Subject: Palletizing robot arm for our bagging lines

Hello,

We build end-of-line cells for cement, fertiliser and feed works. We need a floor-standing, four-axis palletizing robot arm to put into them, 400 a year.

It must carry 300 kg, gripper included, to 3,150 mm from its column's axis, and keep the load level. A layer measures up to 1,200 x 1,000 mm, and its centre may lie 100 mm off the flange's axis. Up to 50 kg of valve gear rides on the outer arm. Pallets stand all round the robot, 1.5 to 2 m from the axis. Over them the flange has to get from 300 to 2,300 mm above the floor. A half turn with full load at full reach may take 3 s. Layers must land within 1 mm of the taught place, and the load must stay up when the power fails.

The works are dusty and get hosed down, so we ask for IP65. Our fork trucks lift 2.4 t, and that is the limit for the whole arm.

It has to fit what we already have:
- Floor plates with four pairs of M24 threads, 960 mm between opposite pairs and 210 mm within a pair.
- Grippers to ISO 9409-1-160-11-M12, with a clear hole of 50 mm through the flange for their hoses.
- Our cabinet, which has six servo drives on a 600 V bus, 24 V for brakes and 27 V for electronics. It wants every axis's angle and speed each 125 µs over one RS-485 pair.

We sell against tight offers, so the arm without cabinet should cost no more than €40,000 to make. We know that you are a foundry with a machine and sheet-metal shop. There is money for patterns and core boxes but not for steel dies, and two fitters with one crane build each robot.

Regards,
Purchasing, palletizing cells

**Design reasoning**

## What 300 kg at 3,150 mm asks of each axis

I split the reach into 500 mm from the column's axis to the shoulder, 1,300 mm of link arm, 1,050 mm of forearm and 300 mm from the wrist to the flange. The shoulder stands 1,045 mm up. Link masses are estimates until castings are weighed.

- **Shoulder (A2), arm stretched level:** the load gives 300 x 9.81 x 2.75 m = 8.1 kNm. The arm and the valve gear add about 10 kNm, so about 18 kNm in all.
- **Elbow (A3):** 300 x 9.81 x 1.45 m = 4.3 kNm, with the wrist and forearm about 6.4 kNm.
- **Wrist (A5):** 300 x 9.81 x 0.4 m = 1.2 kNm, with its own weight about 1.4 kNm.
- **Column (A1):** the load has 300 x 3.25² = 3,200 kg m². With the arm and the motor's rotor I allow 7,000.
- **Flange (A6):** a full layer has about 64 kg m². Reaching 177°/s in 0.3 s takes 0.7 kNm.

## Keeping the load level and the shoulder light

| Choice | Taken | Rejected | Why |
|---|---|---|---|
| Level flange | A fifth motor and reducer at the wrist, following A2 + A3 | Parallelogram rods | Over the pallets the forearm goes from 14° up to 120° down. At ±67° a rod's crank keeps 0.39 of its lever, so rod forces rise 2.6 times, and the open joints would run in cement dust |
| Shoulder torque | Gas-loaded cylinder behind the arm | Larger motor and reducer | 18 kNm is 2.4 times what the motor shared with A1 and A3 holds |
| Spring of that cylinder | Nitrogen over oil | Steel coil | Rising only from 53 to 73.5 kN in 277 mm, a coil would deflect nearly 1 m, and the pins come within 738 mm of each other |
| Links | Cast iron to the elbow, aluminium beyond | Iron throughout | Each extra 100 kg at the wrist costs A2 100 x 9.81 x 2.35 m = 2.3 kNm, and it has about 1.5 kNm in hand at full reach |

The price aim decides the iron. Base, column and link arm lie near the column, where weight costs little torque. It also decides the bought units: A1, A2 and A3 share one motor, A1 and A2 one reducer, and A5 and A6 a smaller motor.

The link arm hangs on one side of the forearm and the swing frame on the other. This brings the flange back into the column's middle plane.

## Five drives

One millimetre at full reach is 1.1 arcmin. I therefore take two-stage cycloidal reducers, whose preloaded bearings also serve as each axis's only bearings. Torque is motor torque x ratio x 0.85, or the reducer's limit where that is lower.

| Axis | Ratio | Rated / peak, kNm | To hold, kNm | Speed, °/s |
|---|---|---|---|---|
| A1 | 197 | 7.5 / 18.4 | none | 97.5 |
| A2 | 196 | 7.5 / 18.3 | about 6 at full reach | 91 |
| A3 | 201 | 7.5 / 18.7 | 6.4 | 89 |
| A5 | 120 | 1.8 / 4.5 | 1.4 | 150 |
| A6 | 101 | 1.2 / 3.0 | none | 177 |

A1 accelerates at 18.4 / 7.0 = 2.6 rad/s². A half turn takes 180 / 97.5 + 0.65 = 2.5 s.

The gripper's hoses need the middle of A6. Its motor therefore stands 120 mm beside the axis and drives a hollow unit round a tube with a 60 mm bore.

Every motor has a 24 V holding brake that drops when the supply goes.

## The counterbalance

An 80 mm bore with a 40 mm rod gives 3,770 mm² on the rod's side. At 140 bar that pulls 53 kN. The rod's eye sits 198 mm from A2, almost at dead centre with the arm upright. With the arm level the lever is 195 mm and the oil stands near 165 bar, so the cylinder holds 12 kNm. Two 3.5 l diaphragm accumulators keep the pressure to 195 bar after a fast full stroke.

With the link arm leaning back, the cylinder pulls the same way as the load. A2 then holds close to 7.5 kNm, which is its tightest pose.

## Turning past a full circle

Pallets all round mean ±185°, and a fixed stop cannot allow more than 360°. A lug under the column throws a lever between two buffers on the base, so the stop trails by the lever's swing. A2 and A3 have buffers on cast ribs and lugs.

## Pieces, materials and processes

At 400 a year, patterns and core boxes pay for themselves. Sand casting asks for 1° of draft, 3 mm of stock on machined faces, and openings that carry the cores and let the sand out.

| Pieces | Material | Process |
|---|---|---|
| Base frame, column, link arm | Ductile iron | Sand cast with cores, milled |
| Forearm, swing frame | Aluminium A356 | Sand cast with cores, milled |
| Tool flange; pinions | C45; 16MnCr5 | Turned and drilled; turned, hobbed, hardened |
| Cylinder barrel; head | S355; ductile iron | Turned, barrel bore ground |
| Piston rod, cylinder bottom, pivot pins | 42CrMo4 | Turned; rod hardened, ground, chromed |
| Eyes, spacers, accumulator elbows | C45 | Turned, milled, or sawn and drilled |
| Drum, boxes, lids | DC01 sheet, 2.28 mm | Laser cut, then rolled or folded |
| Hose brackets | S235 plate, 4.76 mm | Laser cut, folded |
| A1 stop lever | S355 plate, 19 mm | Laser cut, reamed |

Motors, reducers, bearings, seals, accumulators, buffers and connectors are bought. Each reducer is centred by its spigot. A dowel in a radial slot only sets its angle, so spigot and dowel never fight.

## Cables that follow the arm

A 36 mm harness enters at the rear of the base and lies in a loop inside a sheet drum, which takes up the column's turn. A 56 mm hose goes on through the hollow link arm to the forearm, and a 32 mm conduit to the wrist.

The drum stops 4 mm below the turning column, so fine dust and some hose water reach the harness. Through an open cable hole they would get into the connection box, which carries 600 V. The harness therefore passes the box's post in an M50 gland, and the data cable joins it only inside the box. A bead of sealant round the edge of the box's back, clear of the earth screw, closes the joint between box and post.

The hose's end on the forearm is open, and water could run from it into the board box. A rubber insert with a hole for each of the seven cables closes the hose's mouth there. A 6 mm hole in the hose's underside, drilled before the cables go in, drains it beside the column's holder, 20 mm below the mouth.

Taking five resolvers and thermistors to the cabinet would put about 40 cores through that loop. A board on the column reads them instead. A 36-byte answer and a 4-byte call are 400 bits, or 80 of the 125 µs at 5 Mbit/s.

## Building and servicing with one crane

1. Bolt the A1 reducer under the column, lower both on the base and screw up from below.
2. Anchor the base and fit the A1 motor.
3. Hang the link arm with its two reducers, then the forearm, then the wrist. Each is held by one ring of screws, and its motor follows.
4. Pin in the counterbalance with the arm upright, then charge it.
5. Pull in the cables, close the drum and boxes, fill with oil, zero the axes.

Motors come off without taking a link down, once the arm is secured against falling and rising and, on A2, A3 and A5, the oil drained. The A1 reducer's screws are reached from below, so changing that unit means lifting the robot.

## Check against the brief

| Target | Verdict |
|---|---|
| 300 kg and 50 kg at 3,150 mm | The motors hold it at full reach on estimated masses; leaning back, A2 is at its rated torque. If weighed castings bring it over 7.5 kNm, the oil must be charged below 140 bar: 10 bar less takes about 0.6 kNm off there and adds about 1 kNm at full reach, where 1.5 are in hand. To be tested, as is the tilting load on the reducers' bearings, once worked out |
| Half turn in 3 s | 2.5 s by estimate; to be tested |
| Flange 300 to 2,300 mm high, 1.5 to 2 m out | Met, with the load level: A2 uses -104 to -19° of -130 to 20°, A3 70 to 148° of 0 to 155°, A5 -120 to 14° of -138.5 to 30° |
| Pallets all round | Met, 2 x 185 = 370° against 360° |
| Within 1 mm | Not shown; the reducers' lost motion and the links' bending have to be summed, then tested |
| Load stays up without power | Brake on every motor; to hold, they must be ordered for at least 7,500 / 196 = 38 Nm on A2, 32 Nm on A3 and 12 Nm on A5; to be tested |
| IP65 | Not met at the drum, which needs seals at its 4 mm gap, round the harness in the column's plate and at the drain holes in plate and deck; the rest to be tested. The ways from the drum into the connection box and from the open hose into the board box are sealed |
| 2.4 t | Met, 2,150 kg by estimate |
| Floor plate, gripper, 50 mm hole | Met by anchor holes 2 x 480 = 960 and 2 x 105 = 210 mm apart, and by threads, dowel, pilot and rim; 60 mm clear. Inside the reducer's case the flange has room for only Ø186, 14 mm too little for grippers that centre on its rim, so below the case it widens to the standard's Ø200 |
| Cabinet | Fits five of six drives; data link to be tested, firmware not yet written |
| €40,000 | Not costed; shared motors and reducers and iron links serve it, but a priced parts list has to show it |

Weak spots that stay open, to be mended before release:
- The column has two thick places, at the A2 plate and under the A1 motor, that may shrink. Feeders and chills have to be worked out for them, and the first castings need ultrasound.
- The zeroing cartridges have no notch to feel for, so zeroing needs a laser tracker until one is added opposite each.
- A5 and A6 have no buffers and rely on the controller's limits. A5 must get a pair on the forearm, and A6 a trailing stop that allows its 700°.
- Fine dust and some hose water still reach the harness in the drum, and its jacket has to bear them until the drum is sealed.

design.py (build123d, millimetres) builds the pieces and their assembly, and ends with product, the parts list, where each made piece names the folder of its shop programs. Its other words: bodies: what moves as one, the first standing still; joins: how the copies of a body hold; joints: a tree, each at 0 in the pose drawn; stops: copies that meet at the end of a range; loops: pins that close a linkage; couples: gears, screws, belts and cables; followers: pushed along until they touch; springs: their two ends; cables: drawn only; order: each copy with the way it comes from, and how far; show: about six seconds of the product at work; stands: false if it is held, hung or bolted down; mounted: what a wall, door or bench holds; pushed: stays until it is moved on; yearly: how many are made in a year; spec: the ratings, loads, sizes and flows of such a product; drives: what moves each axis; tools: tool points with their payload. Part 1 of 5:

FILE: design.py
import math
from bisect import bisect
from collections import namedtuple
from functools import cache
from itertools import accumulate
from types import SimpleNamespace as Sizes

from build123d import *


# ---------------------------------------------------------------- axes and pose
SHOULDER_OUT, SHOULDER_UP = 500, 1045
LINK_LENGTH, FOREARM_LENGTH = 1300, 1050
FLANGE_OUT, FLANGE_DOWN = 300, 257.5
A1, A2, A3 = 34, -36.7, 77.8
RANGES = {"A1": (-185, 185), "A2": (-130, 20), "A3": (0, 155), "A5": (-138.5, 30), "A6": (-350, 350)}

# ---------------------------------------------------------------- threads and fits
PITCH = {3: 0.5, 4: 0.7, 5: 0.8, 6: 1, 8: 1.25, 10: 1.5, 12: 1.75, 16: 2, 24: 3}
TAP_DRILL = {3: 2.5, 4: 3.3, 5: 4.2, 6: 5, 8: 6.8, 10: 8.5, 12: 10.2, 16: 14}
CLEARANCE = {3: 3.4, 5: 5.5, 6: 6.6, 8: 9, 10: 11, 12: 13.5, 16: 17.5, 24: 26}
SPOT_FACE = {8: 15, 10: 18, 12: 20, 16: 26, 24: 50}
CAP_HEAD = {3: (5.5, 2.5), 5: (8.5, 4), 6: (10, 5), 8: (13, 6), 10: (16, 8), 12: (18, 10), 16: (24, 14)}  # ISO 4762: head, key
HARD_WASHER = {10: (10.5, 18, 1.6), 16: (17, 30, 3)}  # ISO 7092 and ISO 7089, 300 HV, under the carriers' screws that bear on aluminium: bore, outside, thickness
TOOLING = 8.5  # holes by which the castings are screwed to their fixtures
PILOT_PLAY = 0.06  # off the radius of every spigot, about H8/e8
LEAD_IN = 1
STOCK = 3  # on the machined faces of castings
DRAFT = 1
SLOPE = math.tan(math.radians(DRAFT))

# ---------------------------------------------------------------- gear units; z runs from the carrier's face into the unit
# stack: seal from, seal to, first bearing from, discs from, discs to, carrier's end; o_rings: bore on the case, bore on the carrier, cord; rated: N m
PEAK_FACTOR = 2.5  # a gear unit bears so many times its rating while it speeds up
MAIN_GEAR = Sizes(carrier=178, bore=202, pin_ring=188, body=220, pilot=228, flange=265, flange_z=(34, 63), pilot_z=80, case_z=(14, 127),
                  stack=(14, 26, 28, 50, 100, 122), centre=32, crank=25, module=2.5, teeth=68, width=20, pins=52, recess=8, o_rings=(460, 220, 3), dowel=7.5, rated=9000,
                  carrier_bolts=(16, 152, range(0, 360, 15)), case_bolts=(16, 247, range(0, 360, 15)))
ELBOW_GEAR = Sizes(carrier=160, bore=181, pin_ring=169, body=199, pilot=190, flange=226, flange_z=(97, 122), pilot_z=128, case_z=(14, 128),
                   stack=(14, 26, 28, 50, 100, 122), centre=32, crank=22, module=2.5, teeth=54, width=20, pins=67, recess=8, o_rings=(384, 90, 3), dowel=110, rated=7500,
                   carrier_bolts=(16, 140, range(0, 360, 15)), case_bolts=(16, 207, range(-100, 101, 20)))
ELBOW_BACK_BOLTS = (12, 210, range(120, 241, 20))  # under the link arm's arch, driven from behind
WRIST_GEAR = Sizes(carrier=100, bore=113, pin_ring=105, body=118, pilot=122, flange=146, flange_z=(29, 47), pilot_z=57, case_z=(9, 76),
                   stack=(9, 16, 17, 31, 62, 76), centre=22, crank=14, module=1.5, teeth=54, width=12, pins=40, recess=5, o_rings=(247, 62, 2), dowel=10, rated=2000,
                   carrier_bolts=(10, 88, [side + a for side in range(0, 360, 90) for a in (-16, 0, 16)]), case_bolts=(10, 134, range(0, 360, 20)))
FLANGE_GEAR = Sizes(carrier=82, bore=94, pin_ring=87, body=99, pilot=102, flange=122, flange_z=(-11, 38), pilot_z=48, case_z=(-11, 66),
                    stack=(5, 11, 12, 26, 52, 66), centre=34.5, crank=9, width=10, ratio=25.25, crank_circle=62, recess=4, o_rings=(207, 74, 2), dowel=0, rated=1200,
                    carrier_bolts=(8, 62, range(15, 360, 30)), case_bolts=(8, 112, [22.5 * k + 11.25 for k in range(16)]))
DOWEL, DOWEL_SEAT = (8, 20), 10  # ISO 2338; one clocks each case and each carrier
DOWEL_SLOT, DOWEL_SLOT_DEPTH = (9, 8.04), DOWEL[1] - DOWEL_SEAT + 3  # length, width; it points at the axis, so that the spigot alone centres
GROOVES = {2: (2.8, 1.5), 3: (4.1, 2.3)}  # ISO 3601-2, by the O-ring's cord: width, depth
PINION_TEETH = 18
A6_MODULE, A6_PINION_TEETH, A6_WHEEL_TEETH = 2, 24, 96
A6_CENTRES = A6_MODULE * (A6_PINION_TEETH + A6_WHEEL_TEETH) / 2
A6_WHEEL = (83, 99)
BACKLASH = 0.15

# ---------------------------------------------------------------- servo motors; flanges after IEC 60072, keys after DIN 6885, end threads after DIN 332
LARGE_MOTOR = Sizes(side=192, face=124, length=335, flange=16, spigot=90, bolt=12, bolt_circle=107.5, seat=131, shaft=19, shaft_length=60, key=(10, 22), end_thread=12,
                    bore=82, rotor=52, seams=(45, 190, 265), bearing=(20, 40, 18), hub=27.5, seal=(36, 8), own_seal=None, wall=40, rated=45, peak=110)
SMALL_MOTOR = Sizes(side=150, face=96, length=240, flange=12, spigot=65, bolt=10, bolt_circle=82.5, seat=103, shaft=12, shaft_length=50, key=(8, 15), end_thread=8,
                    bore=62, rotor=38, seams=(34, 112, 188), bearing=(15, 31, 16), hub=19, seal=(26, 7), own_seal=(23.5, 7), wall=35, rated=18, peak=45)
SPIGOT_DEPTH = 5
LIP_GRIP = 0.6  # by which a shaft widens its seal's lip

# ---------------------------------------------------------------- base frame and drum
FOOT_RADIUS, FOOT_TOP, PAD_REACH, PAD_WIDTH, PAD_TOP = 510, 130, 514, 310, 32
ANCHOR_REACH, ANCHOR_SPREAD = 480, 105
WINDOW_ANGLES, WINDOW_SIZE, WINDOW_UP = (38, 142, 218, 322), (224, 58), 78
DECK, RIM_RADIUS, RIM_TOP = 135, 422.5, 160
A1_SEAT, SUMP_RADIUS, SUMP_DEPTH = 410, 104, 22
POST_FACE, POST_WIDTH, POST_TOP, REAR_REACH = 430, 250, 430, 609
DRUM_RADIUS, DRUM_TOP, SHEET, BEND_RADIUS = RIM_RADIUS + 0.1, 568, 2.28, 2.5
DRUM_SCREW_UP, BAND_HEIGHT = 145, 32
HARNESS_PAD_ANGLE, HARNESS_PAD_FACE, HARNESS_SCREW_UP = 150, 243, 310

# ---------------------------------------------------------------- trailing stop of A1: a lug under the column throws a lever from one buffer to the other
A1_STOP_ANGLE, A1_LUG_FOOT = 240, 478
LEVER_OUT, LEVER_UP, LEVER_PLATE, LEVER_SWING = 284.5, 185, 19.05, 14
LEVER_HEEL, LEVER_EDGE, LEVER_EDGE_SPAN, LEVER_BUFFER = 32, 91, (165, 322), 225  # the working edge: off the pivot, from and to, and where the buffer meets it
STOP_REACH, STOP_TOP = 322, 438
LEVER_SCREW = Sizes(shoulder=25, length=50, thread=20, pitch=2.5, thread_length=27, head=(36, 16), key=12, proud=19.5)  # ISO 7379; proud: its head over the lever's back

# ---------------------------------------------------------------- rotating column
PLATE_RADIUS, PLATE_UNDER, MOUND_TOP = 432, 572, 640
A1_MOTOR_SEAT = 718
A2_SEAT, COLUMN_FACE = 102, 110  # beside the plane of A1
TAIL_PIVOT, TAIL_FACE, TAIL_BORE_DEPTH, TAIL_WALL, TAIL_WEB = (-414, 842), 300, 58, 46, 58
HARNESS_HOLE, HARNESS_HOLE_D = (-386, -20), 68
BOX_BACK, BOX_UP = -350, 672
COLUMN_WALL, COLUMN_TOP = 20, 1396

# ---------------------------------------------------------------- link arm; x along it, y to its rear, z toward the counterbalance
HUB_RADIUS, HUB_RIM, HUB_BACK, HUB_FACE = 283, 292, 115, 275
CRANK_PIN, EAR_RADIUS, EAR = (-50, 192), 80, (398, 442)
PIN_BOSS_TOP, PIN_FLOOR, EAR_BORE = 299.5, 268, 33
A3_SEAT, ELBOW_FLANGE, ELBOW_RIM = 43, (165, 192), 229
CUP_RADIUS, CUP_BORE, COVER_SEAT, COVER_BORE = 191, 166, 258, 137
COVER_BOLTS = (12, 152, [k * 360 / 28 for k in range(28)])
LINK_PADS, LINK_PAD_SIZE = ((168, 464), (962, 466)), (66, 140)  # along the arm, floor
STOP_RADIUS, STOP_RIB, STOP_LEVEL = 325, (-122, -55), 140
HUB_MOUNTS = ((-44, 18, STOP_RADIUS - 10), (-24, 50, STOP_RADIUS - 16))  # start, arc, radius
LINK_WALL = 24

# ---------------------------------------------------------------- forearm; x along it, y up, z toward the link arm
FOREARM_FACE, FOREARM_HUB, TIP_RADIUS, TIP_BACK = 136, 225, 165, 22
A5_SEAT, TIP_FLOOR = 15, 112
RECESS_AT, RECESS_RADIUS, RECESS_FLOOR = (1035, 0), 84, 128
FOREARM_PARTING, FOREARM_WALL = 60, 16
LOAD_BOSSES = ((-64, 272), (316, 250))
FOREARM_PADS = ((553, 135, 154), (522, 40, 156), (855, 71, 185), (843, -26, 186))
CLAMP_PADS = ((480, 138, 150), (912, 56, 188))
BRACKET_PAD = 141
CORE_WINDOWS = ((330, 50, -60), (690, 42, -10))
TIP_PLUGS, PLUG_FLOOR = ((108, 20), (108, -95)), 142  # radius and angle about A5
A3_LUG, A3_LUG_ARC, A3_STOP_RADIUS, A3_STOP_LEVEL = -98, 14, 262, 168
A3_LUG_TOP = A3_STOP_LEVEL + 22

# ---------------------------------------------------------------- swing frame; x forward, z up from A5
WRIST_RADIUS, WRIST_TOP, WRIST_BOTTOM, WRIST_FLAT = 134, -86, -195, 120
A6_SEAT, A6_MOTOR_SEAT, A6_MOTOR_ANGLE, CHAMBER_TOP = -233, -78, 82, -112
SWING_DISC, SWING_BACK, SWING_WEB = 135, 78, 6
GAUGE_POST, GAUGE_POST_TOP = (156, 36), 60
TUBE_RADIUS, TUBE_BORE = 34, 30
TOOL_FLANGE_RADIUS, TOOL_RIM_RADIUS, TOOL_CIRCLE, TOOL_PILOT = 93, 100, 80, 50  # rim, threads, dowel and pilot after ISO 9409-1-160-11-M12

# ---------------------------------------------------------------- counterbalance; along its axis from the rear pivot
# Oil on the rod's side of the piston stands at 140 bar with the link arm upright, and at 195 bar after a fast full stroke. With the link arm level
# it holds 12 kNm, and it leaves the A2 drive under 7.5 kNm to hold in any pose, empty or with 300 kg and 50 kg on the forearm.
BALANCE_PLANE = 345
PIVOT_BEARING, PIVOT_SHOULDER = (25, 45, 28), 29  # BS2-2210-2RS: bore radius, outer radius, width; what bears on its inner ring
EYE_BORE = PIVOT_BEARING[1] - 0.02  # P7
EYE_RADIUS, EYE_WIDTH, EYE_FLAT = 85, 80, 78
BARREL, BARREL_RADIUS, BARREL_BORE = (88, 462), 50, 40
HEAD, HEAD_RADIUS, HEAD_FLAT, PORT_AT = (426, 544), 64, 58, 500
ROD_RADIUS, ROD_LENGTH, PISTON_LENGTH, PISTON_SKIRT = 20, 495, 40, 12
ROD_EYE_RADIUS, ROD_EYE_SHANK = 58, 88
ACCUMULATOR_OFF, ACCUMULATOR_RADIUS = 145, 82
BLOCK_SIDE, BLOCK_CORNER, BLOCK_TOP = 57.15, 3, 185  # square bar

HARNESS, HOSE, CONDUIT = 36, 56, 32
POWER, WRIST_POWER, SIGNAL, LEAD = 14, 10, 8, 6
BUFFER = (25, 42)  # radius, length

# ---------------------------------------------------------------- frames
UP, DOWN = (Align.CENTER, Align.CENTER, Align.MIN), (Align.CENTER, Align.CENTER, Align.MAX)
SIDE, FLIP = Rot(90, 0, 0), Rot(180, 0, 0)  # SIDE: z toward the counterbalance's side, y up
SHOULDER = Pos(SHOULDER_OUT, 0, SHOULDER_UP) * SIDE
BASE_AT = Rot(0, 0, -A1)
LINK_AT = SHOULDER * Rot(0, 0, -A2)
FOREARM_AT = LINK_AT * Pos(LINK_LENGTH, 0, 0) * Rot(0, 0, -A3)
WRIST_AT = Pos((FOREARM_AT * Pos(FOREARM_LENGTH, 0, 0)).position)
ELBOW, TIP, FLANGE_AXIS = Pos(LINK_LENGTH, 0, 0), Pos(FOREARM_LENGTH, 0, 0), Pos(FLANGE_OUT, 0, 0)


def polar(radius, angle):
    return radius * math.cos(math.radians(angle)), radius * math.sin(math.radians(angle))


def facing(at, way):
    """A place whose z points the given way, out of the work."""
    return Plane(at, z_dir=way).location


def bolt_ring(bolts, frame):
    return [frame * Pos(*polar(bolts[1], angle)) for angle in bolts[2]]


def motor_bolts(motor):
    return motor.bolt, motor.bolt_circle, range(45, 360, 90)


# ================================================================ sketches, holes and lofts
def outline(*corners):
    """A face in XY from corners (x, y) or (x, y, radius)."""
    clockwise = sum(a[0] * b[1] - a[1] * b[0] for a, b in zip(corners, corners[1:] + corners[:1])) < 0
    face = Face(Wire.make_polygon([c[:2] for c in corners][::-1 if clockwise else 1]))
    for x, y, radius in (c for c in corners if len(c) == 3):
        face = face.fillet_2d(radius, [face.vertices().sort_by_distance((x, y, 0))[0]])
    return face


def eased(before, corner, after):
    """Two chamfers in place of a corner's radius."""
    tip = Vector(corner[:2])
    ways = [(Vector(other[:2]) - tip).normalized() for other in (before, after)]
    half = math.radians(ways[0].get_angle(ways[1])) / 2
    first, last = (tip + way * corner[2] / math.tan(half) for way in ways)
    middle = tip + (ways[0] + ways[1]).normalized() * corner[2] * (1 / math.sin(half) - 1)
    return [(point.X, point.Y) for point in (first, middle, last)]


def spin(corners, frame=Location(), mode=Mode.ADD, arc=360):
    """Revolves corners (r, z) about the frame's z; small radii on large rings are chamfered"""
    points = []
    for before, corner, after in zip(corners[-1:] + corners[:-1], corners, corners[1:] + corners[:1]):
        points += eased(before, corner, after) if len(corner) == 3 and corner[2] < corner[0] / 12 else [corner]
    revolve(frame * SIDE * outline(*points), Axis(frame.position, Plane(frame).z_dir), arc, mode=mode)


Holes = namedtuple("Holes", "places drill depth thread length pitch reamed", defaults=(0, 0, 0, False))  # a place's -z points into the work
Seat = namedtuple("Seat", "frame outer inner height fit", defaults=(False,))  # a ring cut down to the frame's XY; fit: its wall is a pilot


def tapped(places, size, length, pitch=None, depth=None):
    drill = size - pitch if pitch else TAP_DRILL[size]
    pitch = pitch or PITCH[size]
    return Holes(places, drill, depth or length + 2 * pitch, size, length, pitch)


def clear(places, size, depth):
    return Holes(places, CLEARANCE[size], depth)


def face_groove(face, bore, cord):
    """For an O-ring, in the XY of a place whose z points out of the work."""
    width, depth = GROOVES[cord]
    return Seat(face * Pos(0, 0, -depth), bore / 2 + width - 0.4, bore / 2 - 0.4, depth)


def in_groove(groove):
    return groove.frame * Pos(0, 0, groove.height / 2)


def case_dowel(gear):
    return Rot(0, 0, gear.dowel) * Pos(gear.case_bolts[1], 0, gear.flange_z[1])


def carrier_dowel(gear):
    """In line with one of the carrier's posts, behind which the anvil stands while it is pressed in"""
    return FLIP * Pos(-0.72 * gear.carrier, 0)


def dowel_slot():
    with BuildSketch(mode=Mode.PRIVATE) as slot:
        SlotOverall(*DOWEL_SLOT)
    return slot.face()


def dowel_slots(*pins):
    """Cuts the slots for pins that stand out along the z of their places; x is radial."""
    for pin in pins:
        extrude(pin * dowel_slot(), DOWEL_SLOT_DEPTH, mode=Mode.SUBTRACT)


def drill(*groups):
    for holes in groups:
        steps = [(holes.thread / 2, 0), (holes.thread / 2, -holes.length), (holes.drill / 2, -holes.length)] if holes.thread else [(holes.drill / 2, 0)]
        bit = Solid.revolve(SIDE * outline((0, 1), (steps[0][0], 1), *steps[1:], (holes.drill / 2, -holes.depth), (0, -holes.depth - 0.3 * holes.drill)), 360, Axis.Z)
        add([place * bit for place in holes.places], mode=Mode.SUBTRACT)


def machine(*seats):
    """Cuts faces, pilots with their lead-in, and spot faces."""
    for seat in seats:
        top = [(seat.outer, seat.height - LEAD_IN), (seat.outer + LEAD_IN, seat.height)] if seat.fit else [(seat.outer, seat.height)]
        cutter = Solid.revolve(SIDE * outline((seat.inner, 0), (seat.outer, 0), *top, (seat.inner, seat.height)), 360, Axis.Z)
        add([frame * cutter for frame in (seat.frame if isinstance(seat.frame, list) else [seat.frame])], mode=Mode.SUBTRACT)


def motor_seats(motor, frame, seal=True):
    """Flange face, spigot and shaft seal's bore for a motor that stands on the frame's XY."""
    seats = [Seat(frame, motor.seat, 0, STOCK + 1), Seat(frame * Pos(0, 0, -SPIGOT_DEPTH), motor.spigot, 0, SPIGOT_DEPTH, True)]
    return seats + [Seat(frame * Pos(0, 0, -SPIGOT_DEPTH - motor.seal[1] - 4), motor.seal[0], 0, motor.seal[1] + 4, True)] * seal


# A row is a section across x: y0 to y1 wide at the height mid, z0 to z1 high; top and bottom: 2 an ellipse, 10 nearly square;
# lean0, lean1: degrees by which its upper flanks lean in; crown: how far its top falls to the creases.
Row = namedtuple("Row", "x y0 y1 z0 z1 mid top bottom lean0 lean1 crown", defaults=(2, 2, 0))


def section(row, core):
    y, half, edges = (row.y0 + row.y1) / 2, (row.y1 - row.y0) / 2, []
    for high, power, leans, crown, spans in ((row.z1 - row.mid, row.top, (row.lean1, row.lean0), row.crown, 18), (row.z0 - row.mid, row.bottom, (2, 2), 0, 12)):
        lean = [min(math.tan(math.radians(a)) * abs(high), 0.5 * half) for a in leans]
        fine = []
        for k in range(401):
            turn = k * math.pi / 400
            rise = math.sin(turn) ** (2 / power) if 0 < k < 400 else 0
            across = math.copysign(abs(math.cos(turn)) ** (2 / power), math.cos(turn))
            fine.append(Vector(row.x, y + (half - lean[k > 200] * rise) * across, row.mid + (high - crown * across ** 2) * rise))
        stretch = lambda a, b: math.hypot((b.Y - a.Y) / half, (b.Z - a.Z) / high * 0.7)  # the creases keep their place among the points from row to row
        run = [0, *accumulate(stretch(a, b) for a, b in zip(fine, fine[1:]))]
        spots = [(bisect(run, s := run[-1] * k / spans) - 1, s) for k in range(1, spans)]
        points = [fine[0], *(fine[i] + (fine[i + 1] - fine[i]) * ((s - run[i]) / (run[i + 1] - run[i])) for i, s in spots), fine[-1]]
        ways = [Vector(0, -side, way * high).normalized() * step.length for side, way, step in zip(lean, (1, -1), (points[1] - points[0], points[-1] - points[-2]))]
        edges += map(Edge.make_line, points, points[1:]) if core else [Edge.make_spline(points, ways, parameters=list(range(spans + 1)), scale=False)]
    return Wire(edges)


def round_end(row, way, z1=None, top=None):
    """Rows that close a loft in a half circle about the row's middle; z1: its height at the tip; top: how full its edge is there."""
    radius, y, rows = (row.y1 - row.y0) / 2, (row.y0 + row.y1) / 2, []
    for angle in (12, 24, 36, 48, 58, 67, 75, 82):
        half, out = polar(radius, angle)
        share = out / radius
        fall = lambda power: (1 - share ** power) ** (1 / power)
        high = row.z1 + ((z1 or row.z1) - row.z1) * share - row.crown * share ** 2 - row.mid
        rows.append(row._replace(x=row.x + way * out, y0=y - half, y1=y + half, z0=row.mid + (row.z0 - row.mid) * fall(2 * row.bottom), z1=row.mid + high * fall(top or 2 * row.top),
                                 crown=row.crown * (1 - share ** 2)))
    return rows[::way]


def flowing(rows, count, wall=0, core=False):
    """The solid through rows, set at even steps on curves that never overshoot; with a wall, the room inside it. A core has flats round its section."""
    steps = [math.hypot(b.x - a.x, max(abs(v - u) for u, v in zip(a[1:5], b[1:5]))) for a, b in zip(rows, rows[1:])]
    rows = [r._replace(y0=r.y0 + wall, y1=r.y1 - wall, z0=r.z0 + wall, z1=r.z1 - wall) for r in rows]
    rates = [[(v - u) / h for u, v in zip(a, b)] for a, b, h in zip(rows, rows[1:], steps)]
    slopes = [rates[0], *([2 * p * q / (p + q) if p * q > 0 else 0 for p, q in zip(a, b)] for a, b in zip(rates, rates[1:])), rates[-1]]
    wires = []
    for i in range(count):
        s, k = i * sum(steps) / (count - 1), 0
        while k < len(steps) - 1 and s > steps[k]:
            s, k = s - steps[k], k + 1
        t, h = s / steps[k], steps[k]
        wires.append(section(Row(*((1 + 2 * t) * (1 - t) ** 2 * a + t * (1 - t) ** 2 * h * p + t * t * (3 - 2 * t) * b + t * t * (t - 1) * h * q
                                   for a, b, p, q in zip(rows[k], rows[k + 1], slopes[k], slopes[k + 1]))), core or wall))
    return Solid.make_loft(wires)


# ================================================================ base frame
QUARTERS = [Rot(0, 0, angle) for angle in range(0, 360, 90)]
A1_GEAR = Pos(0, 0, A1_SEAT)
A1_CARRIER_SCREWS = bolt_ring(MAIN_GEAR.carrier_bolts, Pos(0, 0, A1_SEAT - 38) * FLIP)
ANCHORS = [quarter * Pos(ANCHOR_REACH, side * ANCHOR_SPREAD, PAD_TOP) for quarter in QUARTERS for side in (-1, 1)]
DRUM_SCREW_ANGLES = (-72, 0, 72, 108, 150, 210, 252)
POST = Pos(-POST_FACE, 0, FOOT_TOP - 10) * Rot(0, DRAFT, 0) * Pos(0, 0, 228) * Rot(0, 0, -90) * SIDE  # z to the rear, y up
POST_WAY = Pos(-30, 0)  # for the harness, in a gland. The bead of sealant between post and box, round the edge of the box's back, isn't drawn
BOX_SCREWS = [Pos(x, y) for x in (-100, 100) for y in (-42, 42)]
BASE_EARTH, COLUMN_EARTH = Pos(100, 0), Pos(-100, 0)  # on the backs of the two boxes
A1_DRAIN = Rot(0, 0, -37.5) * facing((214, 0, A1_SEAT - 14), (1, 0, 0))  # from the sump between two screws, behind the drum's front half
BASE_DRAINS = Holes([Pos(*polar(340, angle), DECK) for angle in (30, 60, 90, 120, 150, 202, 240, 278, 300, 330)], TOOLING, 30)  # of the cable trough
LEVER_PIVOT = Rot(0, 0, A1_STOP_ANGLE) * Plane((LEVER_OUT, 0, LEVER_UP), x_dir=(0, 1, 0), z_dir=(1, 0, 0)).location  # z outward, y up
LEVER_SUNK = LEVER_SCREW.length - LEVER_SCREW.proud
A1_BUFFERS = [LEVER_PIVOT * Rot(0, 0, -side * DRAFT) * facing((side * (LEVER_EDGE + BUFFER[1]), LEVER_BUFFER, LEVER_PLATE / 2), (-side, 0, 0)) for side in (1, -1)]
HARNESS_CLAMP = Rot(0, 0, HARNESS_PAD_ANGLE) * Plane((HARNESS_PAD_FACE - SLOPE * (HARNESS_SCREW_UP - DECK), 0, HARNESS_SCREW_UP), x_dir=(0, 1, 0), z_dir=(1, 0, SLOPE)).location * Rot(0, 0, 25)
BASE_SEATS = dict(under=[Seat(FLIP, FOOT_RADIUS + 35, FOOT_RADIUS - 105, STOCK + 1), Seat(A1_CARRIER_SCREWS, SPOT_FACE[16] / 2, 0, 6)],
                  top=[Seat(A1_GEAR, MAIN_GEAR.carrier, 0, MAIN_GEAR.recess, True), Seat(ANCHORS, SPOT_FACE[24] / 2, 0, 6)])
BASE_DOWEL = A1_GEAR * carrier_dowel(MAIN_GEAR)
BASE_HOLES = [clear(ANCHORS, 24, 40), clear(A1_CARRIER_SCREWS, 16, 42), tapped([POST * place for place in (*BOX_SCREWS, BASE_EARTH)], 8, 16),
              tapped([Rot(0, 0, angle) * facing((RIM_RADIUS, 0, DRUM_SCREW_UP), (1, 0, 0)) for angle in DRUM_SCREW_ANGLES], 5, 12),
              tapped([A1_DRAIN * Pos(0, 0, 4)], 18, 18, 1.5), Holes([A1_DRAIN * Pos(0, 0, 4)], 12, 118),
              tapped([POST * POST_WAY], 50, 14, 1.5, 52), tapped(A1_BUFFERS, 10, 20), tapped([HARNESS_CLAMP], 8, 16),
              Holes([LEVER_PIVOT], LEVER_SCREW.shoulder, LEVER_SUNK - 0.6, reamed=True),
              tapped([LEVER_PIVOT * Pos(0, 0, -LEVER_SUNK)], LEVER_SCREW.thread, 36, LEVER_SCREW.pitch), BASE_DRAINS]


@cache
def base_skin():
    with BuildPart() as skin:
        # the A1 stop's two ribs, cut back under the gear unit, and the pads for its lever and for the harness's clamp
        on_deck, rib = Rot(0, 0, A1_STOP_ANGLE) * Pos(0, 0, DECK), LEVER_EDGE + BUFFER[1] - SLOPE * (LEVER_UP - DECK)
        ribbing = ((120, -48), (245, 0), (STOP_REACH + 6, 0, 8), (STOP_REACH + 6, 42, 14), (120, 56))
        for side in (-1, 1):
            extrude(on_deck * outline(*((x, side * (rib + y), *radius) for x, y, *radius in ribbing)), STOP_TOP - DECK, taper=DRAFT)
        spin([(0, STOP_TOP - 40), (250, STOP_TOP - 40), (292, STOP_TOP + 2), (0, STOP_TOP + 2)], mode=Mode.SUBTRACT)
        extrude(on_deck * outline((220, -42), (LEVER_OUT, -42, 10), (LEVER_OUT, 42, 10), (220, 42)), LEVER_UP + 42 - DECK, taper=DRAFT)
        extrude(Rot(0, 0, HARNESS_PAD_ANGLE) * Pos(0, 0, DECK) * outline((210, -34), (HARNESS_PAD_FACE, -34, 8), (HARNESS_PAD_FACE, 34, 8), (210, 34)), HARNESS_SCREW_UP + 18 - DECK, taper=DRAFT)
        spin([(0, -STOCK), (FOOT_RADIUS, -STOCK), (FOOT_RADIUS - 1, 18, 8), (RIM_RADIUS + 9, FOOT_TOP, 4), (RIM_RADIUS, FOOT_TOP), (RIM_RADIUS - 0.5, RIM_TOP, 3), (RIM_RADIUS - 18, RIM_TOP, 3),
              (RIM_RADIUS - 20, DECK, 6), (262, DECK, 40), (212, A1_SEAT + MAIN_GEAR.recess, 10), (MAIN_GEAR.carrier - STOCK, A1_SEAT + MAIN_GEAR.recess),
              (MAIN_GEAR.carrier - STOCK - 1, A1_SEAT + STOCK), (SUMP_RADIUS + 1, A1_SEAT + STOCK), (SUMP_RADIUS - 1, A1_SEAT - SUMP_DEPTH), (0, A1_SEAT - SUMP_DEPTH)])
        for quarter in QUARTERS:
            extrude(quarter * Pos(0, 0, -STOCK) * outline((400, -PAD_WIDTH / 2), (PAD_REACH, -PAD_WIDTH / 2, 26), (PAD_REACH, PAD_WIDTH / 2, 26), (400, PAD_WIDTH / 2)), STOCK + PAD_TOP + 2, taper=3)
            niche = [(RIM_RADIUS + 14, 128, 22), (560, 150), (560, -150), (RIM_RADIUS + 14, -128, 22)]
            extrude(quarter * Pos(0, 0, PAD_TOP + 2) * outline(*niche), FOOT_TOP, taper=-2, mode=Mode.SUBTRACT)
        # the post that carries the connection box
        post = outline((-POST_FACE, -POST_WIDTH / 2, 12), (-378, -POST_WIDTH / 2, 12), (-378, POST_WIDTH / 2, 12), (-POST_FACE, POST_WIDTH / 2, 12))
        extrude(Pos(0, 0, FOOT_TOP - 10) * post, POST_TOP - FOOT_TOP + 10, taper=DRAFT)
    return skin.part


@cache
def base_room():
    with BuildPart() as room:
        spin([(0, -20), (FOOT_RADIUS - 62, -20), (FOOT_RADIUS - 62, 22, 4), (FOOT_RADIUS - 42, 26, 4), (RIM_RADIUS - 12, DECK - 22, 12), (268, DECK - 22, 12), (274, 12, 5), (254, 12, 5), (192, A1_SEAT - 40, 14), (0, A1_SEAT - 40)])
        for quarter in QUARTERS:  # a wall behind each anchor, and two ribs to the pedestal
            extrude(quarter * Pos(0, 0, -30) * outline((410, -165, 10), (520, -165), (520, 165), (410, 165, 10)), 200, mode=Mode.SUBTRACT)
            for side in (-1, 1):
                extrude(quarter * Rot(0, 0, side * 14) * SIDE * outline((420, 14), (420, DECK), (255, DECK), (262, 14)), 10, both=True, mode=Mode.SUBTRACT)
        for angle in WINDOW_ANGLES:
            with BuildSketch(Plane.YZ.rotated((0, 0, angle)).offset(350)):
                with Locations((0, WINDOW_UP)):
                    RectangleRounded(*WINDOW_SIZE, 20)
            extrude(amount=180)
    return room.part


def make_base_frame():
    with BuildPart() as base:
        add(base_skin())
        add(base_room(), mode=Mode.SUBTRACT)
        machine(*BASE_SEATS["under"], *BASE_SEATS["top"])
        dowel_slots(BASE_DOWEL)
        drill(*BASE_HOLES)
    return base.part


LEVER_BORE = Holes([Pos(0, 0, LEVER_PLATE)], LEVER_SCREW.shoulder, LEVER_PLATE + 3, reamed=True)


def lever_outline():
    """Its working edges lie flat on the buffers."""
    taper = Rot(0, 0, LEVER_SWING - DRAFT)
    (wide, waist, _), (narrow, tip, _) = ((taper * Pos(LEVER_EDGE, along)).position for along in LEVER_EDGE_SPAN)
    corners = [(LEVER_HEEL - 3, -LEVER_HEEL, 24), (wide, waist, 40), (narrow, tip, 4)]
    return outline(*corners, *((-x, y, radius) for x, y, radius in corners[::-1]))


def make_stop_lever():
    with BuildPart() as lever:
        extrude(lever_outline(), LEVER_PLATE, dir=(0, 0, 1))
        drill(LEVER_BORE)
    return lever.part


# ================================================================ rotating column
A1_RING = A1_SEAT + MAIN_GEAR.flange_z[1]
A1_MOTOR = Pos(0, 0, A1_MOTOR_SEAT)
A2_GEAR = SHOULDER * Pos(0, 0, A2_SEAT)
A2_MOTOR = A2_GEAR * Pos(0, 0, -LARGE_MOTOR.wall) * FLIP
A2_CARRIER_SCREWS = bolt_ring(MAIN_GEAR.carrier_bolts, A2_MOTOR)
TAIL_PIN = Pos(TAIL_PIVOT[0], -TAIL_FACE, TAIL_PIVOT[1]) * SIDE
TAIL_WEB_AT = Pos(-150, -184) * Rot(0, 0, 194) * SIDE  # x to the rear along the tail, y up
COLUMN_HOLDER = Pos(-15, -462, 588) * Rot(0, 0, 90)
COLUMN_PAD = Pos(0, PLATE_RADIUS + 2, PLATE_UNDER + 18)  # for a lug on which the casting lies to be machined
BOARD_BOX = Pos(BOX_BACK, -85, BOX_UP) * Rot(0, 0, -90) * SIDE  # z to the rear, y up
COLUMN_WINDOW = Pos(290, 240, 750) * Rot(-90, 0, 0)  # the core's window on the far side
WINDOW_SCREWS = (6, 60, range(0, 360, 60))
A1_FILLER = Pos(-150, 120, MOUND_TOP)
A1_CARTRIDGE = Pos(*polar(385, 125), 604)
A2_STOPS = (-RANGES["A2"][0] + STOP_RIB[1] + 9, -RANGES["A2"][1] + STOP_RIB[0] - 9)  # where the buffers arrive, 1.5 degrees past the range
SHOULDER_CAP = SHOULDER * Rot(0, 0, 80) * facing((250, 0, -82), (1, 0, 0))
NECK_TOP = Row(SHOULDER_UP - 38, SHOULDER_OUT - 274, SHOULDER_OUT + 286, -100, 160, -40, 12, 9)
NECK_ROWS = [Row(590, -130, 384, -250, 245, -40, 3, 3), Row(635, -50, 424, -205, 236, -40, 3.5, 3.5), Row(705, 95, 556, -146, 226, -40, 5, 5), Row(790, 136, 686, -104, 208, -40, 8, 7),
             Row(890, 172, 758, -100, 184, -40, 11, 9), NECK_TOP]  # up, rear, front, near, far
NECK_ROOM = [Row(598, -40, 360, -214, 222, -30, 3, 3), Row(640, 20, 392, -176, 215, -30, 3.5, 3.5), Row(705, 128, 518, -122, 206, -30, 5, 5), Row(790, 156, 656, -84, 188, -30, 8, 7), Row(890, 192, 734, -80, 164, -30, 11, 9),
             NECK_TOP._replace(y0=NECK_TOP.y0 + COLUMN_WALL, y1=NECK_TOP.y1 - COLUMN_WALL, z0=-80, z1=NECK_TOP.z1 - COLUMN_WALL, mid=-30)]
NECK = Plane((0, 0, 0), x_dir=(0, 0, 1), z_dir=(0, 1, 0))
TAIL_END = Row(TAIL_PIVOT[0], TAIL_PIVOT[1] - 72, TAIL_PIVOT[1] + 72, 180, 280, 225, 5, 5)
TAIL_ROWS = [*round_end(TAIL_END, -1)[::2], TAIL_END, Row(-300, 745, 932, 172, 258, 210, 5, 5), Row(-150, 618, 972, 160, 232, 192, 5, 5), Row(0, 606, 1035, 128, 196, 160, 5, 5),
             Row(130, 610, 1105, 66, 142, 102, 5, 5), Row(230, 640, 1175, 15, 100, 56, 5, 5), Row(330, 700, 1225, 5, 85, 44, 5, 5)]
COLUMN_SEATS = dict(
    under=[Seat(Pos(0, 0, A1_RING) * FLIP, MAIN_GEAR.flange + 14, MAIN_GEAR.pilot - 8, STOCK + 1), Seat(Pos(0, 0, A1_RING + 20) * FLIP, MAIN_GEAR.pilot, MAIN_GEAR.pilot - 16, 20, True)],
    top=motor_seats(LARGE_MOTOR, A1_MOTOR),
    near=[Seat(A2_GEAR, MAIN_GEAR.carrier, 0, MAIN_GEAR.recess, True), Seat(TAIL_PIN, 48, 0, STOCK + 1), Seat(TAIL_PIN * Pos(0, 0, -TAIL_BORE_DEPTH), PIVOT_BEARING[0], 0, TAIL_BORE_DEPTH, True)],
    far=[*motor_seats(LARGE_MOTOR, A2_MOTOR), Seat(A2_CARRIER_SCREWS, SPOT_FACE[16] / 2, 0, 8)])
HOLDER_SCREWS = [Pos(x, 0) for x in (-14, 14)]
COLUMN_DRAINS = Holes([Pos(*polar(412, angle), 592) for angle in (-118, -62, 60, 105, 150, 161, 172, 194, 200)], TOOLING, 24)
COLUMN_TOOLING = [Holes([SHOULDER * Pos(*polar(276, angle), COLUMN_FACE) for angle in (62, 104, 118)], TOOLING, 48),
                  Holes([Pos(x, -y, z) * SIDE for x, y, z in ((-250, 256, 830), (-110, 230, 900))], TOOLING, TAIL_WALL + 20)]
COLUMN_DOWELS = (A1_GEAR * case_dowel(MAIN_GEAR), A2_GEAR * carrier_dowel(MAIN_GEAR))
COLUMN_HOLES = [tapped(bolt_ring(MAIN_GEAR.case_bolts, Pos(0, 0, A1_RING) * FLIP), 16, 30), tapped(bolt_ring(motor_bolts(LARGE_MOTOR), A1_MOTOR), 12, 22),
                clear(A2_CARRIER_SCREWS, 16, 44), tapped(bolt_ring(motor_bolts(LARGE_MOTOR), A2_MOTOR), 12, 22),
                tapped([COLUMN_HOLDER * place for place in HOLDER_SCREWS], 8, 20), tapped([TAIL_PIN * Pos(0, 0, -TAIL_BORE_DEPTH)], 16, 28), tapped([BOARD_BOX * place for place in (*BOX_SCREWS, COLUMN_EARTH)], 8, 16),
                tapped(bolt_ring(WINDOW_SCREWS, COLUMN_WINDOW), 6, 12), tapped([A1_FILLER], 18, 16, 1.5, 32), tapped([A1_CARTRIDGE], 16, 14, 1, 40),
                tapped([SHOULDER_CAP], 16, 24), COLUMN_DRAINS, *COLUMN_TOOLING]


def saddle(wall=0):
    """Cuts the room in which the link arm's hub and buffers swing."""
    level, reach = COLUMN_FACE - 3 - wall, STOP_RADIUS + 34 + wall
    spin([(0, level), (reach, level, 10 + wall), (reach + 41, 240), (0, 240)], SHOULDER, Mode.SUBTRACT)


@cache
def column_skin():
    with BuildPart() as channel:  # the tail is open toward the A1 motor
        add(Plane.XZ * flowing([row._replace(y0=row.y0 + 22, y1=row.y1 - 22, z0=row.z0 - 70, z1=row.z1 - TAIL_WALL, mid=row.z0 - 4) for row in TAIL_ROWS[4:]], count=12, core=True))
        spin([(0, -TAIL_BORE_DEPTH - 38), (54, -TAIL_BORE_DEPTH - 38, 6), (58, 0), (0, 0)], TAIL_PIN, Mode.SUBTRACT)
        saddle(COLUMN_WALL + 4)
    with BuildPart() as skin:
        add(Plane.XZ * flowing(TAIL_ROWS, count=16))
        add(channel.part, mode=Mode.SUBTRACT)
        spin([(0, A1_RING - STOCK), (MAIN_GEAR.flange + 6, A1_RING - STOCK), (MAIN_GEAR.flange + 9, PLATE_UNDER - 6, 12), (PLATE_RADIUS, PLATE_UNDER), (PLATE_RADIUS, PLATE_UNDER + 15, 5),
              (330, 598, 25), (295, MOUND_TOP, 45), (150, MOUND_TOP, 12), (126, A1_MOTOR_SEAT + STOCK), (0, A1_MOTOR_SEAT + STOCK)])
        add(NECK * flowing([*NECK_ROWS, *round_end(NECK_TOP, 1, z1=136)], count=28))
        saddle()
        spin([(0, 66), (236, 66), (HUB_RIM - 4, 90, 12), (HUB_RIM - 3, COLUMN_FACE, 3), (0, COLUMN_FACE)], SHOULDER)
        spin([(0, -30), (32, -30), (27, 0, 3), (0, 0)], SHOULDER_CAP)
        spin([(0, -45), (49, -45), (44, STOCK), (0, STOCK)], TAIL_PIN)
        for angle, way in zip(A2_STOPS, (1, -1)):
            extrude(SHOULDER * Rot(0, 0, angle) * Pos(0, 0, 55) * outline((235, 0), (356, 0, 5), (356, way * 36, 12), (235, way * 70)), 49)
            extrude(SHOULDER * Rot(0, 0, angle) * Pos(0, 0, 100) * outline((STOP_RADIUS - 5, 0, 3), (356, 0, 5), (356, way * 36, 12), (STOP_RADIUS - 5, way * 44, 5)), STOP_LEVEL + 18 - 100)
        with Locations((SHOULDER_OUT, 0, COLUMN_TOP)):  # the upper stop is flat to stand on the fixture
            Box(200, 400, 20, align=UP, mode=Mode.SUBTRACT)
        spin([(0, -56), (82, -56), (73, 0, 3), (0, 0)], COLUMN_WINDOW)
        extrude(COLUMN_HOLDER * outline((-34, -22, 8), (50, -30), (50, 30), (-34, 22, 8)), 17, dir=(0, 0, -1))
        with Locations(COLUMN_PAD):
            Box(64, 20, 18, align=(Align.CENTER, Align.MAX, Align.MAX))
        with Locations(A1_CARTRIDGE):
            Cone(22, 18, 20, align=DOWN)
        # the lug that meets the A1 stop's lever
        lug = outline((-13, A1_LUG_FOOT, 4), (13, A1_LUG_FOOT, 4), (57, PLATE_UNDER + 4), (-57, PLATE_UNDER + 4))
        extrude(Plane.YZ.rotated((0, 0, A1_STOP_ANGLE - 180)).offset(MAIN_GEAR.flange - 3) * lug, STOP_REACH - MAIN_GEAR.flange + 3)
        # a web that leads the tail's foot into the plate
        extrude(TAIL_WEB_AT * outline((-20, 600), (-20, 700), (100, 766), (179, 766), (104, 668, 75), (168, 585), (60, 585)), TAIL_WEB / 2, both=True)
        for x in (-100, 100):  # posts for the board's box
            extrude(BOARD_BOX * Pos(x, 0) * Rot(0, 90, 0) * outline((0, -92), (70, -92), (32, 58, 8), (0, 58, 4)), 15, both=True)
    return skin.part


@cache
def column_rooms():
    """The A1 oil chamber, the motors' wells, the hollow neck and the rear pin's core"""
    pilot, ceiling = MAIN_GEAR.pilot - STOCK, MOUND_TOP - 24
    with BuildPart() as neck:
        add(NECK * flowing([*NECK_ROOM, *round_end(NECK_ROOM[-1], 1, z1=116)], count=18, core=True))
        spin([(0, -60), (194, -60), (206, 300), (0, 300)], A2_MOTOR, Mode.SUBTRACT)
        spin([(0, -110), (166, -110), (150, -10), (160, 420), (0, 420)], A1_MOTOR, Mode.SUBTRACT)
        spin([(0, PLATE_UNDER), (304, PLATE_UNDER), (292, MOUND_TOP - 2, 24), (0, MOUND_TOP - 2)], mode=Mode.SUBTRACT)
        saddle(COLUMN_WALL + 4)
        with Locations(COLUMN_WINDOW * Pos(0, 0, 30)):
            Cylinder(46, 125, align=DOWN)
    with BuildPart() as rooms:
        spin([(0, A1_RING - 40), (pilot, A1_RING - 40), (pilot - 1, A1_RING + 46), (250, A1_RING + 62, 10), (252, PLATE_UNDER + 10), (280, PLATE_UNDER + 22, 8), (272, ceiling, 12), (124, ceiling, 20),
              (98, A1_MOTOR_SEAT - 34, 10), (31, A1_MOTOR_SEAT - 34), (31, A1_MOTOR_SEAT + 30), (0, A1_MOTOR_SEAT + 30)])
        spin([(0, STOCK), (128, STOCK), (130, 2), (176, 2, 6), (188, 290), (0, 290)], A2_MOTOR)
        spin([(0, STOCK), (133, STOCK, 4), (142, 420), (0, 420)], A1_MOTOR)
        spin([(0, -50), (31, -50), (31, STOCK), (MAIN_GEAR.carrier - STOCK - 1, STOCK), (MAIN_GEAR.carrier - STOCK, 30), (0, 30)], A2_GEAR)
        spin([(0, STOCK - TAIL_BORE_DEPTH), (PIVOT_BEARING[0] - STOCK - 1, STOCK - TAIL_BORE_DEPTH), (PIVOT_BEARING[0] - STOCK, 30), (0, 30)], TAIL_PIN)
        add(neck.part)
        with Locations((*HARNESS_HOLE, 585)):
            Cylinder(HARNESS_HOLE_D / 2, 60)
    return rooms.part


def make_rotating_column():
    with BuildPart() as column:
        add(column_skin())
        add(column_rooms(), mode=Mode.SUBTRACT)
        machine(*(seat for seats in COLUMN_SEATS.values() for seat in seats))
        dowel_slots(*COLUMN_DOWELS)
        drill(*COLUMN_HOLES)
    return column.part


# ================================================================ link arm
LINK_PARTING, FLUTING = 335, (8, 514)  # the fluting's axis: y, z
HUB_ROW = Row(0, -HUB_RADIUS, HUB_RADIUS, 150, 460, 285, 12, 9, 30, 8, 40)

CUP_ROW = Row(LINK_LENGTH, -CUP_RADIUS, CUP_RADIUS, 196, 412, 300, 14, 9, 2, 2, 6)
LINK_ROWS = [HUB_ROW, Row(150, -258, 254, 162, 480, 295, 12, 7, 28, 10, 42), Row(300, -226, 222, 212, 488, 312, 12, 5, 25, 12, 40),
             Row(520, -190, 196, 276, 492, LINK_PARTING, 12, 4, 20, 9, 38), Row(760, -176, 186, 294, 492, LINK_PARTING, 12, 4, 19, 7, 38),
             Row(980, -178, 187, 286, 480, LINK_PARTING, 12, 4, 16, 6, 34), Row(1140, -185, 190, 248, 452, 320, 13, 5, 8, 4, 20), CUP_ROW]
A2_FLANGE = A2_SEAT + MAIN_GEAR.flange_z[1]
FRONT_PIN = Pos(*CRANK_PIN, EAR[1] - 8)
PIN_SCREWS = (8, 43, range(0, 360, 60))
A2_BUFFERS = [Rot(0, 0, angle) * facing((STOP_RADIUS, 0, STOP_LEVEL), (0, way, 0)) for angle, way in zip(STOP_RIB, (-1, 1))]
A3_STOPS = (A3_LUG - RANGES["A3"][1] - 11, A3_LUG + A3_LUG_ARC - RANGES["A3"][0] + 11)
ELBOW_SCREWS = bolt_ring(ELBOW_GEAR.case_bolts, ELBOW * Pos(0, 0, ELBOW_FLANGE[1]))
ELBOW_FACE = ELBOW * Pos(0, 0, ELBOW_FLANGE[0]) * FLIP
HEEL_HOLDER, CUP_HOLDER = Pos(-34, -70, HUB_FACE + 22) * Rot(0, 0, -68), Pos(1114, 22, 318) * Rot(0, 0, -66)
LINK_EARTH = Pos(1106, -26, CUP_HOLDER.position.Z)
A2_PLUGS = [Rot(0, 0, angle) * facing((HUB_RADIUS - 8, 0, 228), (1, 0, 0)) for angle in (125, 185)]
A2_CARTRIDGE = Rot(0, 0, -78) * facing((STOP_RADIUS + 5, 0, STOP_LEVEL + 32), (0, 0, 1))
A3_CARTRIDGE = ELBOW * Rot(0, 0, 47) * facing((ELBOW_RIM + 14, 0, 181), (1, 0, 0))
LINK_TOOLING = Holes([Pos(*polar(STOP_RADIUS - 6, angle), STOP_LEVEL + 26) for angle in (-106, -92, -68)] + [ELBOW * Rot(0, 0, A3_STOPS[0]) * Pos(258, -15, 190)], TOOLING, 54)
LINK_SEATS = dict(
    far=[Seat(Pos(0, 0, A2_FLANGE) * FLIP, MAIN_GEAR.flange + 3, MAIN_GEAR.pilot - 8, STOCK + 1), Seat(Pos(0, 0, A2_FLANGE + 20) * FLIP, MAIN_GEAR.pilot, MAIN_GEAR.pilot - 16, 20, True),
         Seat(ELBOW_FACE, ELBOW_RIM + 3, CUP_BORE - 6, STOCK + 1), Seat(ELBOW_FACE * Pos(0, 0, -7), ELBOW_GEAR.pilot, CUP_BORE - 6, 7, True)],
    near=[Seat(ELBOW * Pos(0, 0, COVER_SEAT), CUP_BORE - 1, COVER_BORE - 8, STOCK + 1), Seat(ELBOW_SCREWS, SPOT_FACE[16] / 2, 0, 12),
          Seat(FRONT_PIN, 57, 0, 30), Seat(Pos(*CRANK_PIN, EAR[0] - 1), EAR_BORE, 0, EAR[1] - EAR[0] - 7, True), Seat(Pos(*CRANK_PIN, PIN_FLOOR), PIVOT_BEARING[0], 0, PIN_BOSS_TOP - PIN_FLOOR + 1)])
LINK_DOWELS = (Pos(0, 0, A2_SEAT) * case_dowel(MAIN_GEAR), ELBOW * Pos(0, 0, A3_SEAT) * case_dowel(ELBOW_GEAR))
LINK_HOLES = [tapped(bolt_ring(MAIN_GEAR.case_bolts, Pos(0, 0, A2_FLANGE) * FLIP), 16, 30), clear(bolt_ring(ELBOW_GEAR.case_bolts, ELBOW_FACE), 16, 29), tapped(bolt_ring(ELBOW_BACK_BOLTS, ELBOW_FACE), 12, 26, depth=31),
              tapped(bolt_ring(COVER_BOLTS, ELBOW * Pos(0, 0, COVER_SEAT)), 12, 20), tapped(bolt_ring(PIN_SCREWS, FRONT_PIN), 8, 16),
              tapped([Pos(x, y, z) for x, z in LINK_PADS for y in (-14, 14)], 8, 12), tapped(A2_BUFFERS, 10, 20), tapped([plug * Pos(0, 0, 8) for plug in A2_PLUGS], 18, 22, 1.5, 64),
              tapped([A2_CARTRIDGE, A3_CARTRIDGE], 16, 14, 1), tapped([holder * place for holder in (HEEL_HOLDER, CUP_HOLDER) for place in HOLDER_SCREWS] + [LINK_EARTH], 8, 16), LINK_TOOLING]


@cache
def link_arm_skin():
    with BuildPart() as skin:
        add(flowing([*round_end(HUB_ROW, -1, z1=450), *LINK_ROWS, *round_end(CUP_ROW, 1, z1=356, top=60)], count=44))
        spin([(0, HUB_BACK), (HUB_RIM, HUB_BACK, 3), (HUB_RIM - 1, 158, 8), (HUB_RADIUS - 8, 172, 20), (HUB_RADIUS - 16, HUB_FACE - 8), (0, HUB_FACE - 8)])
        spin([(0, ELBOW_FLANGE[0] - STOCK), (ELBOW_RIM, ELBOW_FLANGE[0] - STOCK), (ELBOW_RIM - 1, ELBOW_FLANGE[1] + 2, 4), (CUP_RADIUS + 3, ELBOW_FLANGE[1] + 2, 3), (CUP_RADIUS - 7, 262), (0, 262)], ELBOW)
        spin([(0, EAR[0] - 20), (EAR_RADIUS + 1, EAR[0] - 20), (EAR_RADIUS - 2, EAR[1], 12), (0, EAR[1])], Pos(*CRANK_PIN))
        # the heel is open above the hub, and slotted for the counterbalance's rod
        with BuildSketch(Plane.XY.offset(HUB_FACE)):
            with BuildLine():
                Spline((-122, 150), (-66, 76), (-14, -12), (6, -115), (-4, -200), (-70, -300))
                Polyline((-70, -300), (-320, -300), (-320, 320), (-70, 320), (-70, 230), (-122, 150))
            make_face()
            with Locations(CRANK_PIN):
                Circle(EAR_RADIUS + 2, mode=Mode.SUBTRACT)
        extrude(amount=250, mode=Mode.SUBTRACT)
        extrude(Pos(0, 0, HUB_FACE) * outline((-300, 40), (-10, 60), (30, 150, 40), (160, 320), (-300, 320)), EAR[0] - HUB_FACE, mode=Mode.SUBTRACT)
        spin([(0, HUB_FACE - 10), (56, HUB_FACE - 10), (50, PIN_BOSS_TOP, 4), (0, PIN_BOSS_TOP)], Pos(*CRANK_PIN))
        with Locations(HEEL_HOLDER):
            Box(70, 44, 30, align=DOWN)
        # rib for the A2 buffers, the A3 stops, the mounts of gauges and the hub's lifting horn
        spin([(HUB_RIM - 20, HUB_BACK + 1), (STOP_RADIUS + 18, HUB_BACK + 1, 10), (STOP_RADIUS + 16, STOP_LEVEL + 21, 20), (HUB_RIM - 20, STOP_LEVEL + 26)], Rot(0, 0, STOP_RIB[0]), arc=STOP_RIB[1] - STOP_RIB[0])
        for start, arc, radius in HUB_MOUNTS:
            spin([(HUB_RIM - 20, HUB_BACK + 1), (radius, HUB_BACK + 1, 4), (radius - 1, STOP_LEVEL + 16, 8), (HUB_RIM - 20, STOP_LEVEL + 19)], Rot(0, 0, start), arc=arc)
        spin([(0, -30), (15, -30), (13, 0, 1), (0, 0)], A2_CARTRIDGE)
        for angle, way in zip(A3_STOPS, (-1, 1)):
            extrude(ELBOW * Rot(0, 0, angle) * Pos(0, 0, 166) * outline((215, 0), (284, 0, 4), (284, way * 20, 8), (205, way * 66)), 24)
        spin([(ELBOW_RIM - 10, 166), (ELBOW_RIM + 14, 166), (ELBOW_RIM + 14, 200, 5), (ELBOW_RIM - 7, 200), (ELBOW_RIM - 10, 190)], ELBOW * Rot(0, 0, -8), arc=62)
        spin([(0, 0), (26, 0), (13, 62, 8), (0, 62)], Rot(0, 0, -141) * facing((HUB_RADIUS - 22, 0, 243), (1, 0, 0)))
        # the fluting along the crown, in four cones
        with BuildSketch(Plane((0, *FLUTING))):
            with BuildLine():
                Polyline((225, 26), (225, 0), (905, 0), (905, 25), (735, 32.5), (565, 35), (395, 33), close=True)
            make_face()
        revolve(axis=Axis((0, *FLUTING), (1, 0, 0)), mode=Mode.SUBTRACT)
    return skin.part


@cache
def link_arm_rooms():
    """The hollow from heel to cup, the cup, and the chambers of the A2 and A3 gears."""
    pilot = MAIN_GEAR.pilot - STOCK
    with BuildPart() as hollow:
        add(flowing([HUB_ROW._replace(x=-110, y0=-258, y1=258), *LINK_ROWS[:-1], LINK_ROWS[-2]._replace(x=1175, z0=238, z1=443)], count=16, wall=LINK_WALL))
        spin([(0, 100), (HUB_RADIUS - 12, 100), (HUB_RADIUS - 12, HUB_FACE), (0, HUB_FACE)], mode=Mode.SUBTRACT)
        spin([(0, 200), (CUP_BORE + 16, 200), (CUP_BORE + 16, 500), (0, 500)], ELBOW, Mode.SUBTRACT)
        with Locations(Pos(*CRANK_PIN, HUB_FACE)):
            Cylinder(58, PIN_BOSS_TOP - HUB_FACE + 1, align=UP, mode=Mode.SUBTRACT)
        with Locations(Pos(*CRANK_PIN, EAR[0])):
            Cylinder(EAR_RADIUS + 6, 80, align=UP, mode=Mode.SUBTRACT)
        with Locations(HEEL_HOLDER):
            Box(74, 48, 30, align=DOWN, mode=Mode.SUBTRACT)
        with Locations(CUP_HOLDER.position):
            Box(84, 122, 100, align=DOWN, mode=Mode.SUBTRACT)
        with Locations(*((x, 0, floor - 22) for x, floor in LINK_PADS)):
            Box(LINK_PAD_SIZE[0] + 20, LINK_PAD_SIZE[1] + 20, 60, align=UP, mode=Mode.SUBTRACT)
    with BuildPart() as rooms:
        add(hollow.part)
        spin([(0, 90), (MAIN_GEAR.flange + 7, 90), (MAIN_GEAR.flange + 5, A2_FLANGE + 1), (MAIN_GEAR.flange + 1, A2_FLANGE + 1), (MAIN_GEAR.flange, A2_FLANGE - STOCK), (pilot, A2_FLANGE - STOCK),
              (pilot - 1, A2_FLANGE + 40), (250, A2_FLANGE + 50, 8), (248, HUB_FACE - 21, 12), (0, HUB_FACE - 21)])
        spin([(0, 140), (CUP_BORE - 2, 140), (CUP_BORE - 2, 194, 10), (COVER_BORE, 222, 6), (COVER_BORE, COVER_SEAT + STOCK), (CUP_BORE, COVER_SEAT + STOCK),
              (CUP_BORE + 2, 500), (0, 500)], ELBOW)
        extrude(Pos(0, 0, CUP_HOLDER.position.Z) * outline((1084, -88, 72), (1230, -146), (1230, 146), (1084, 88, 72)), 180)
    return rooms.part


def make_link_arm():
    with BuildPart() as arm:
        add(link_arm_skin())
        add(link_arm_rooms(), mode=Mode.SUBTRACT)
        machine(*LINK_SEATS["far"], *LINK_SEATS["near"])
        for x, floor in LINK_PADS:
            with BuildSketch(Plane.XY.offset(floor)):
                with Locations((x, 0)):
                    RectangleRounded(*LINK_PAD_SIZE, 8)
            extrude(amount=30, mode=Mode.SUBTRACT)
        dowel_slots(*LINK_DOWELS)
        drill(*LINK_HOLES)
    return arm.part


# ================================================================ forearm
ELBOW_ROW = Row(0, -218, 218, -70, 131, FOREARM_PARTING, 10, 6, 2, 2, 4)
TIP_ROW = Row(FOREARM_LENGTH, -TIP_RADIUS, TIP_RADIUS, TIP_BACK + 4, 192, FOREARM_PARTING, 9, 6, 4, 4, 42)
FOREARM_ROWS = [ELBOW_ROW, Row(190, -166, 216, -62, 133, FOREARM_PARTING, 10, 5, 4, 6, 6), Row(350, -104, 208, -45, 138, FOREARM_PARTING, 10, 4.5, 6, 10, 10),
                Row(520, -84, 198, -22, 150, FOREARM_PARTING, 10, 4.5, 6, 10, 16), Row(700, -98, 183, 5, 167, FOREARM_PARTING, 10, 4.5, 6, 9, 24),
                Row(860, -128, 170, 22, 182, FOREARM_PARTING, 9, 5, 5, 6, 33), TIP_ROW]
A3_GEAR = Pos(0, 0, A3_SEAT)
A3_MOTOR = A3_GEAR * Pos(0, 0, -LARGE_MOTOR.wall) * FLIP
A3_CARRIER_SCREWS = bolt_ring(ELBOW_GEAR.carrier_bolts, A3_MOTOR)
A3_WASHER_SEATS = Seat([screw * Pos(0, 0, -HARD_WASHER[16][2]) for screw in A3_CARRIER_SCREWS], HARD_WASHER[16][1] / 2 + 1, 0, 8)
A5_FLANGE = A5_SEAT + WRIST_GEAR.flange_z[1]
A5_PLUGS = [TIP * Pos(*polar(*place), PLUG_FLOOR) for place in TIP_PLUGS]
GUTTER = -8  # round the A3 carrier
FOREARM_DRAINS = Holes([A3_GEAR * Pos(*polar(177, angle), GUTTER) for angle in range(30, 360, 60)], TOOLING, 36)
A3_BUFFERS = [Rot(0, 0, A3_LUG + arc) * facing((A3_STOP_RADIUS, -way * SLOPE * (A3_STOP_LEVEL - FOREARM_PARTING), A3_STOP_LEVEL), (0, way, SLOPE)) for arc, way in ((0, -1), (A3_LUG_ARC, 1))]
A3_LUG_CORE, A3_LUG_CORE_RADIUS = Pos(*polar(251, A3_LUG + A3_LUG_ARC / 2), FOREARM_PARTING), 19
FOREARM_BRACKET = Pos(296, 156, BRACKET_PAD) * Rot(0, 0, 30)
BRACKET_SCREWS = [Pos(x, 0) for x in (-18, 18)]
EARTH_STUD = Pos(272, 106, BRACKET_PAD)
FOREARM_WINDOWS = [Pos(*place) * FLIP for place in CORE_WINDOWS]
FOREARM_SEATS = dict(
    near=[Seat(A3_GEAR, ELBOW_GEAR.carrier, 0, ELBOW_GEAR.recess, True), Seat(A5_PLUGS, 21, 0, 50)],
    far=[*motor_seats(LARGE_MOTOR, A3_MOTOR), A3_WASHER_SEATS,
         Seat(TIP * Pos(0, 0, A5_FLANGE) * FLIP, WRIST_GEAR.flange + 2, WRIST_GEAR.pilot - 8, STOCK + 1), Seat(TIP * Pos(0, 0, A5_FLANGE + 12) * FLIP, WRIST_GEAR.pilot, WRIST_GEAR.pilot - 16, 12, True)])
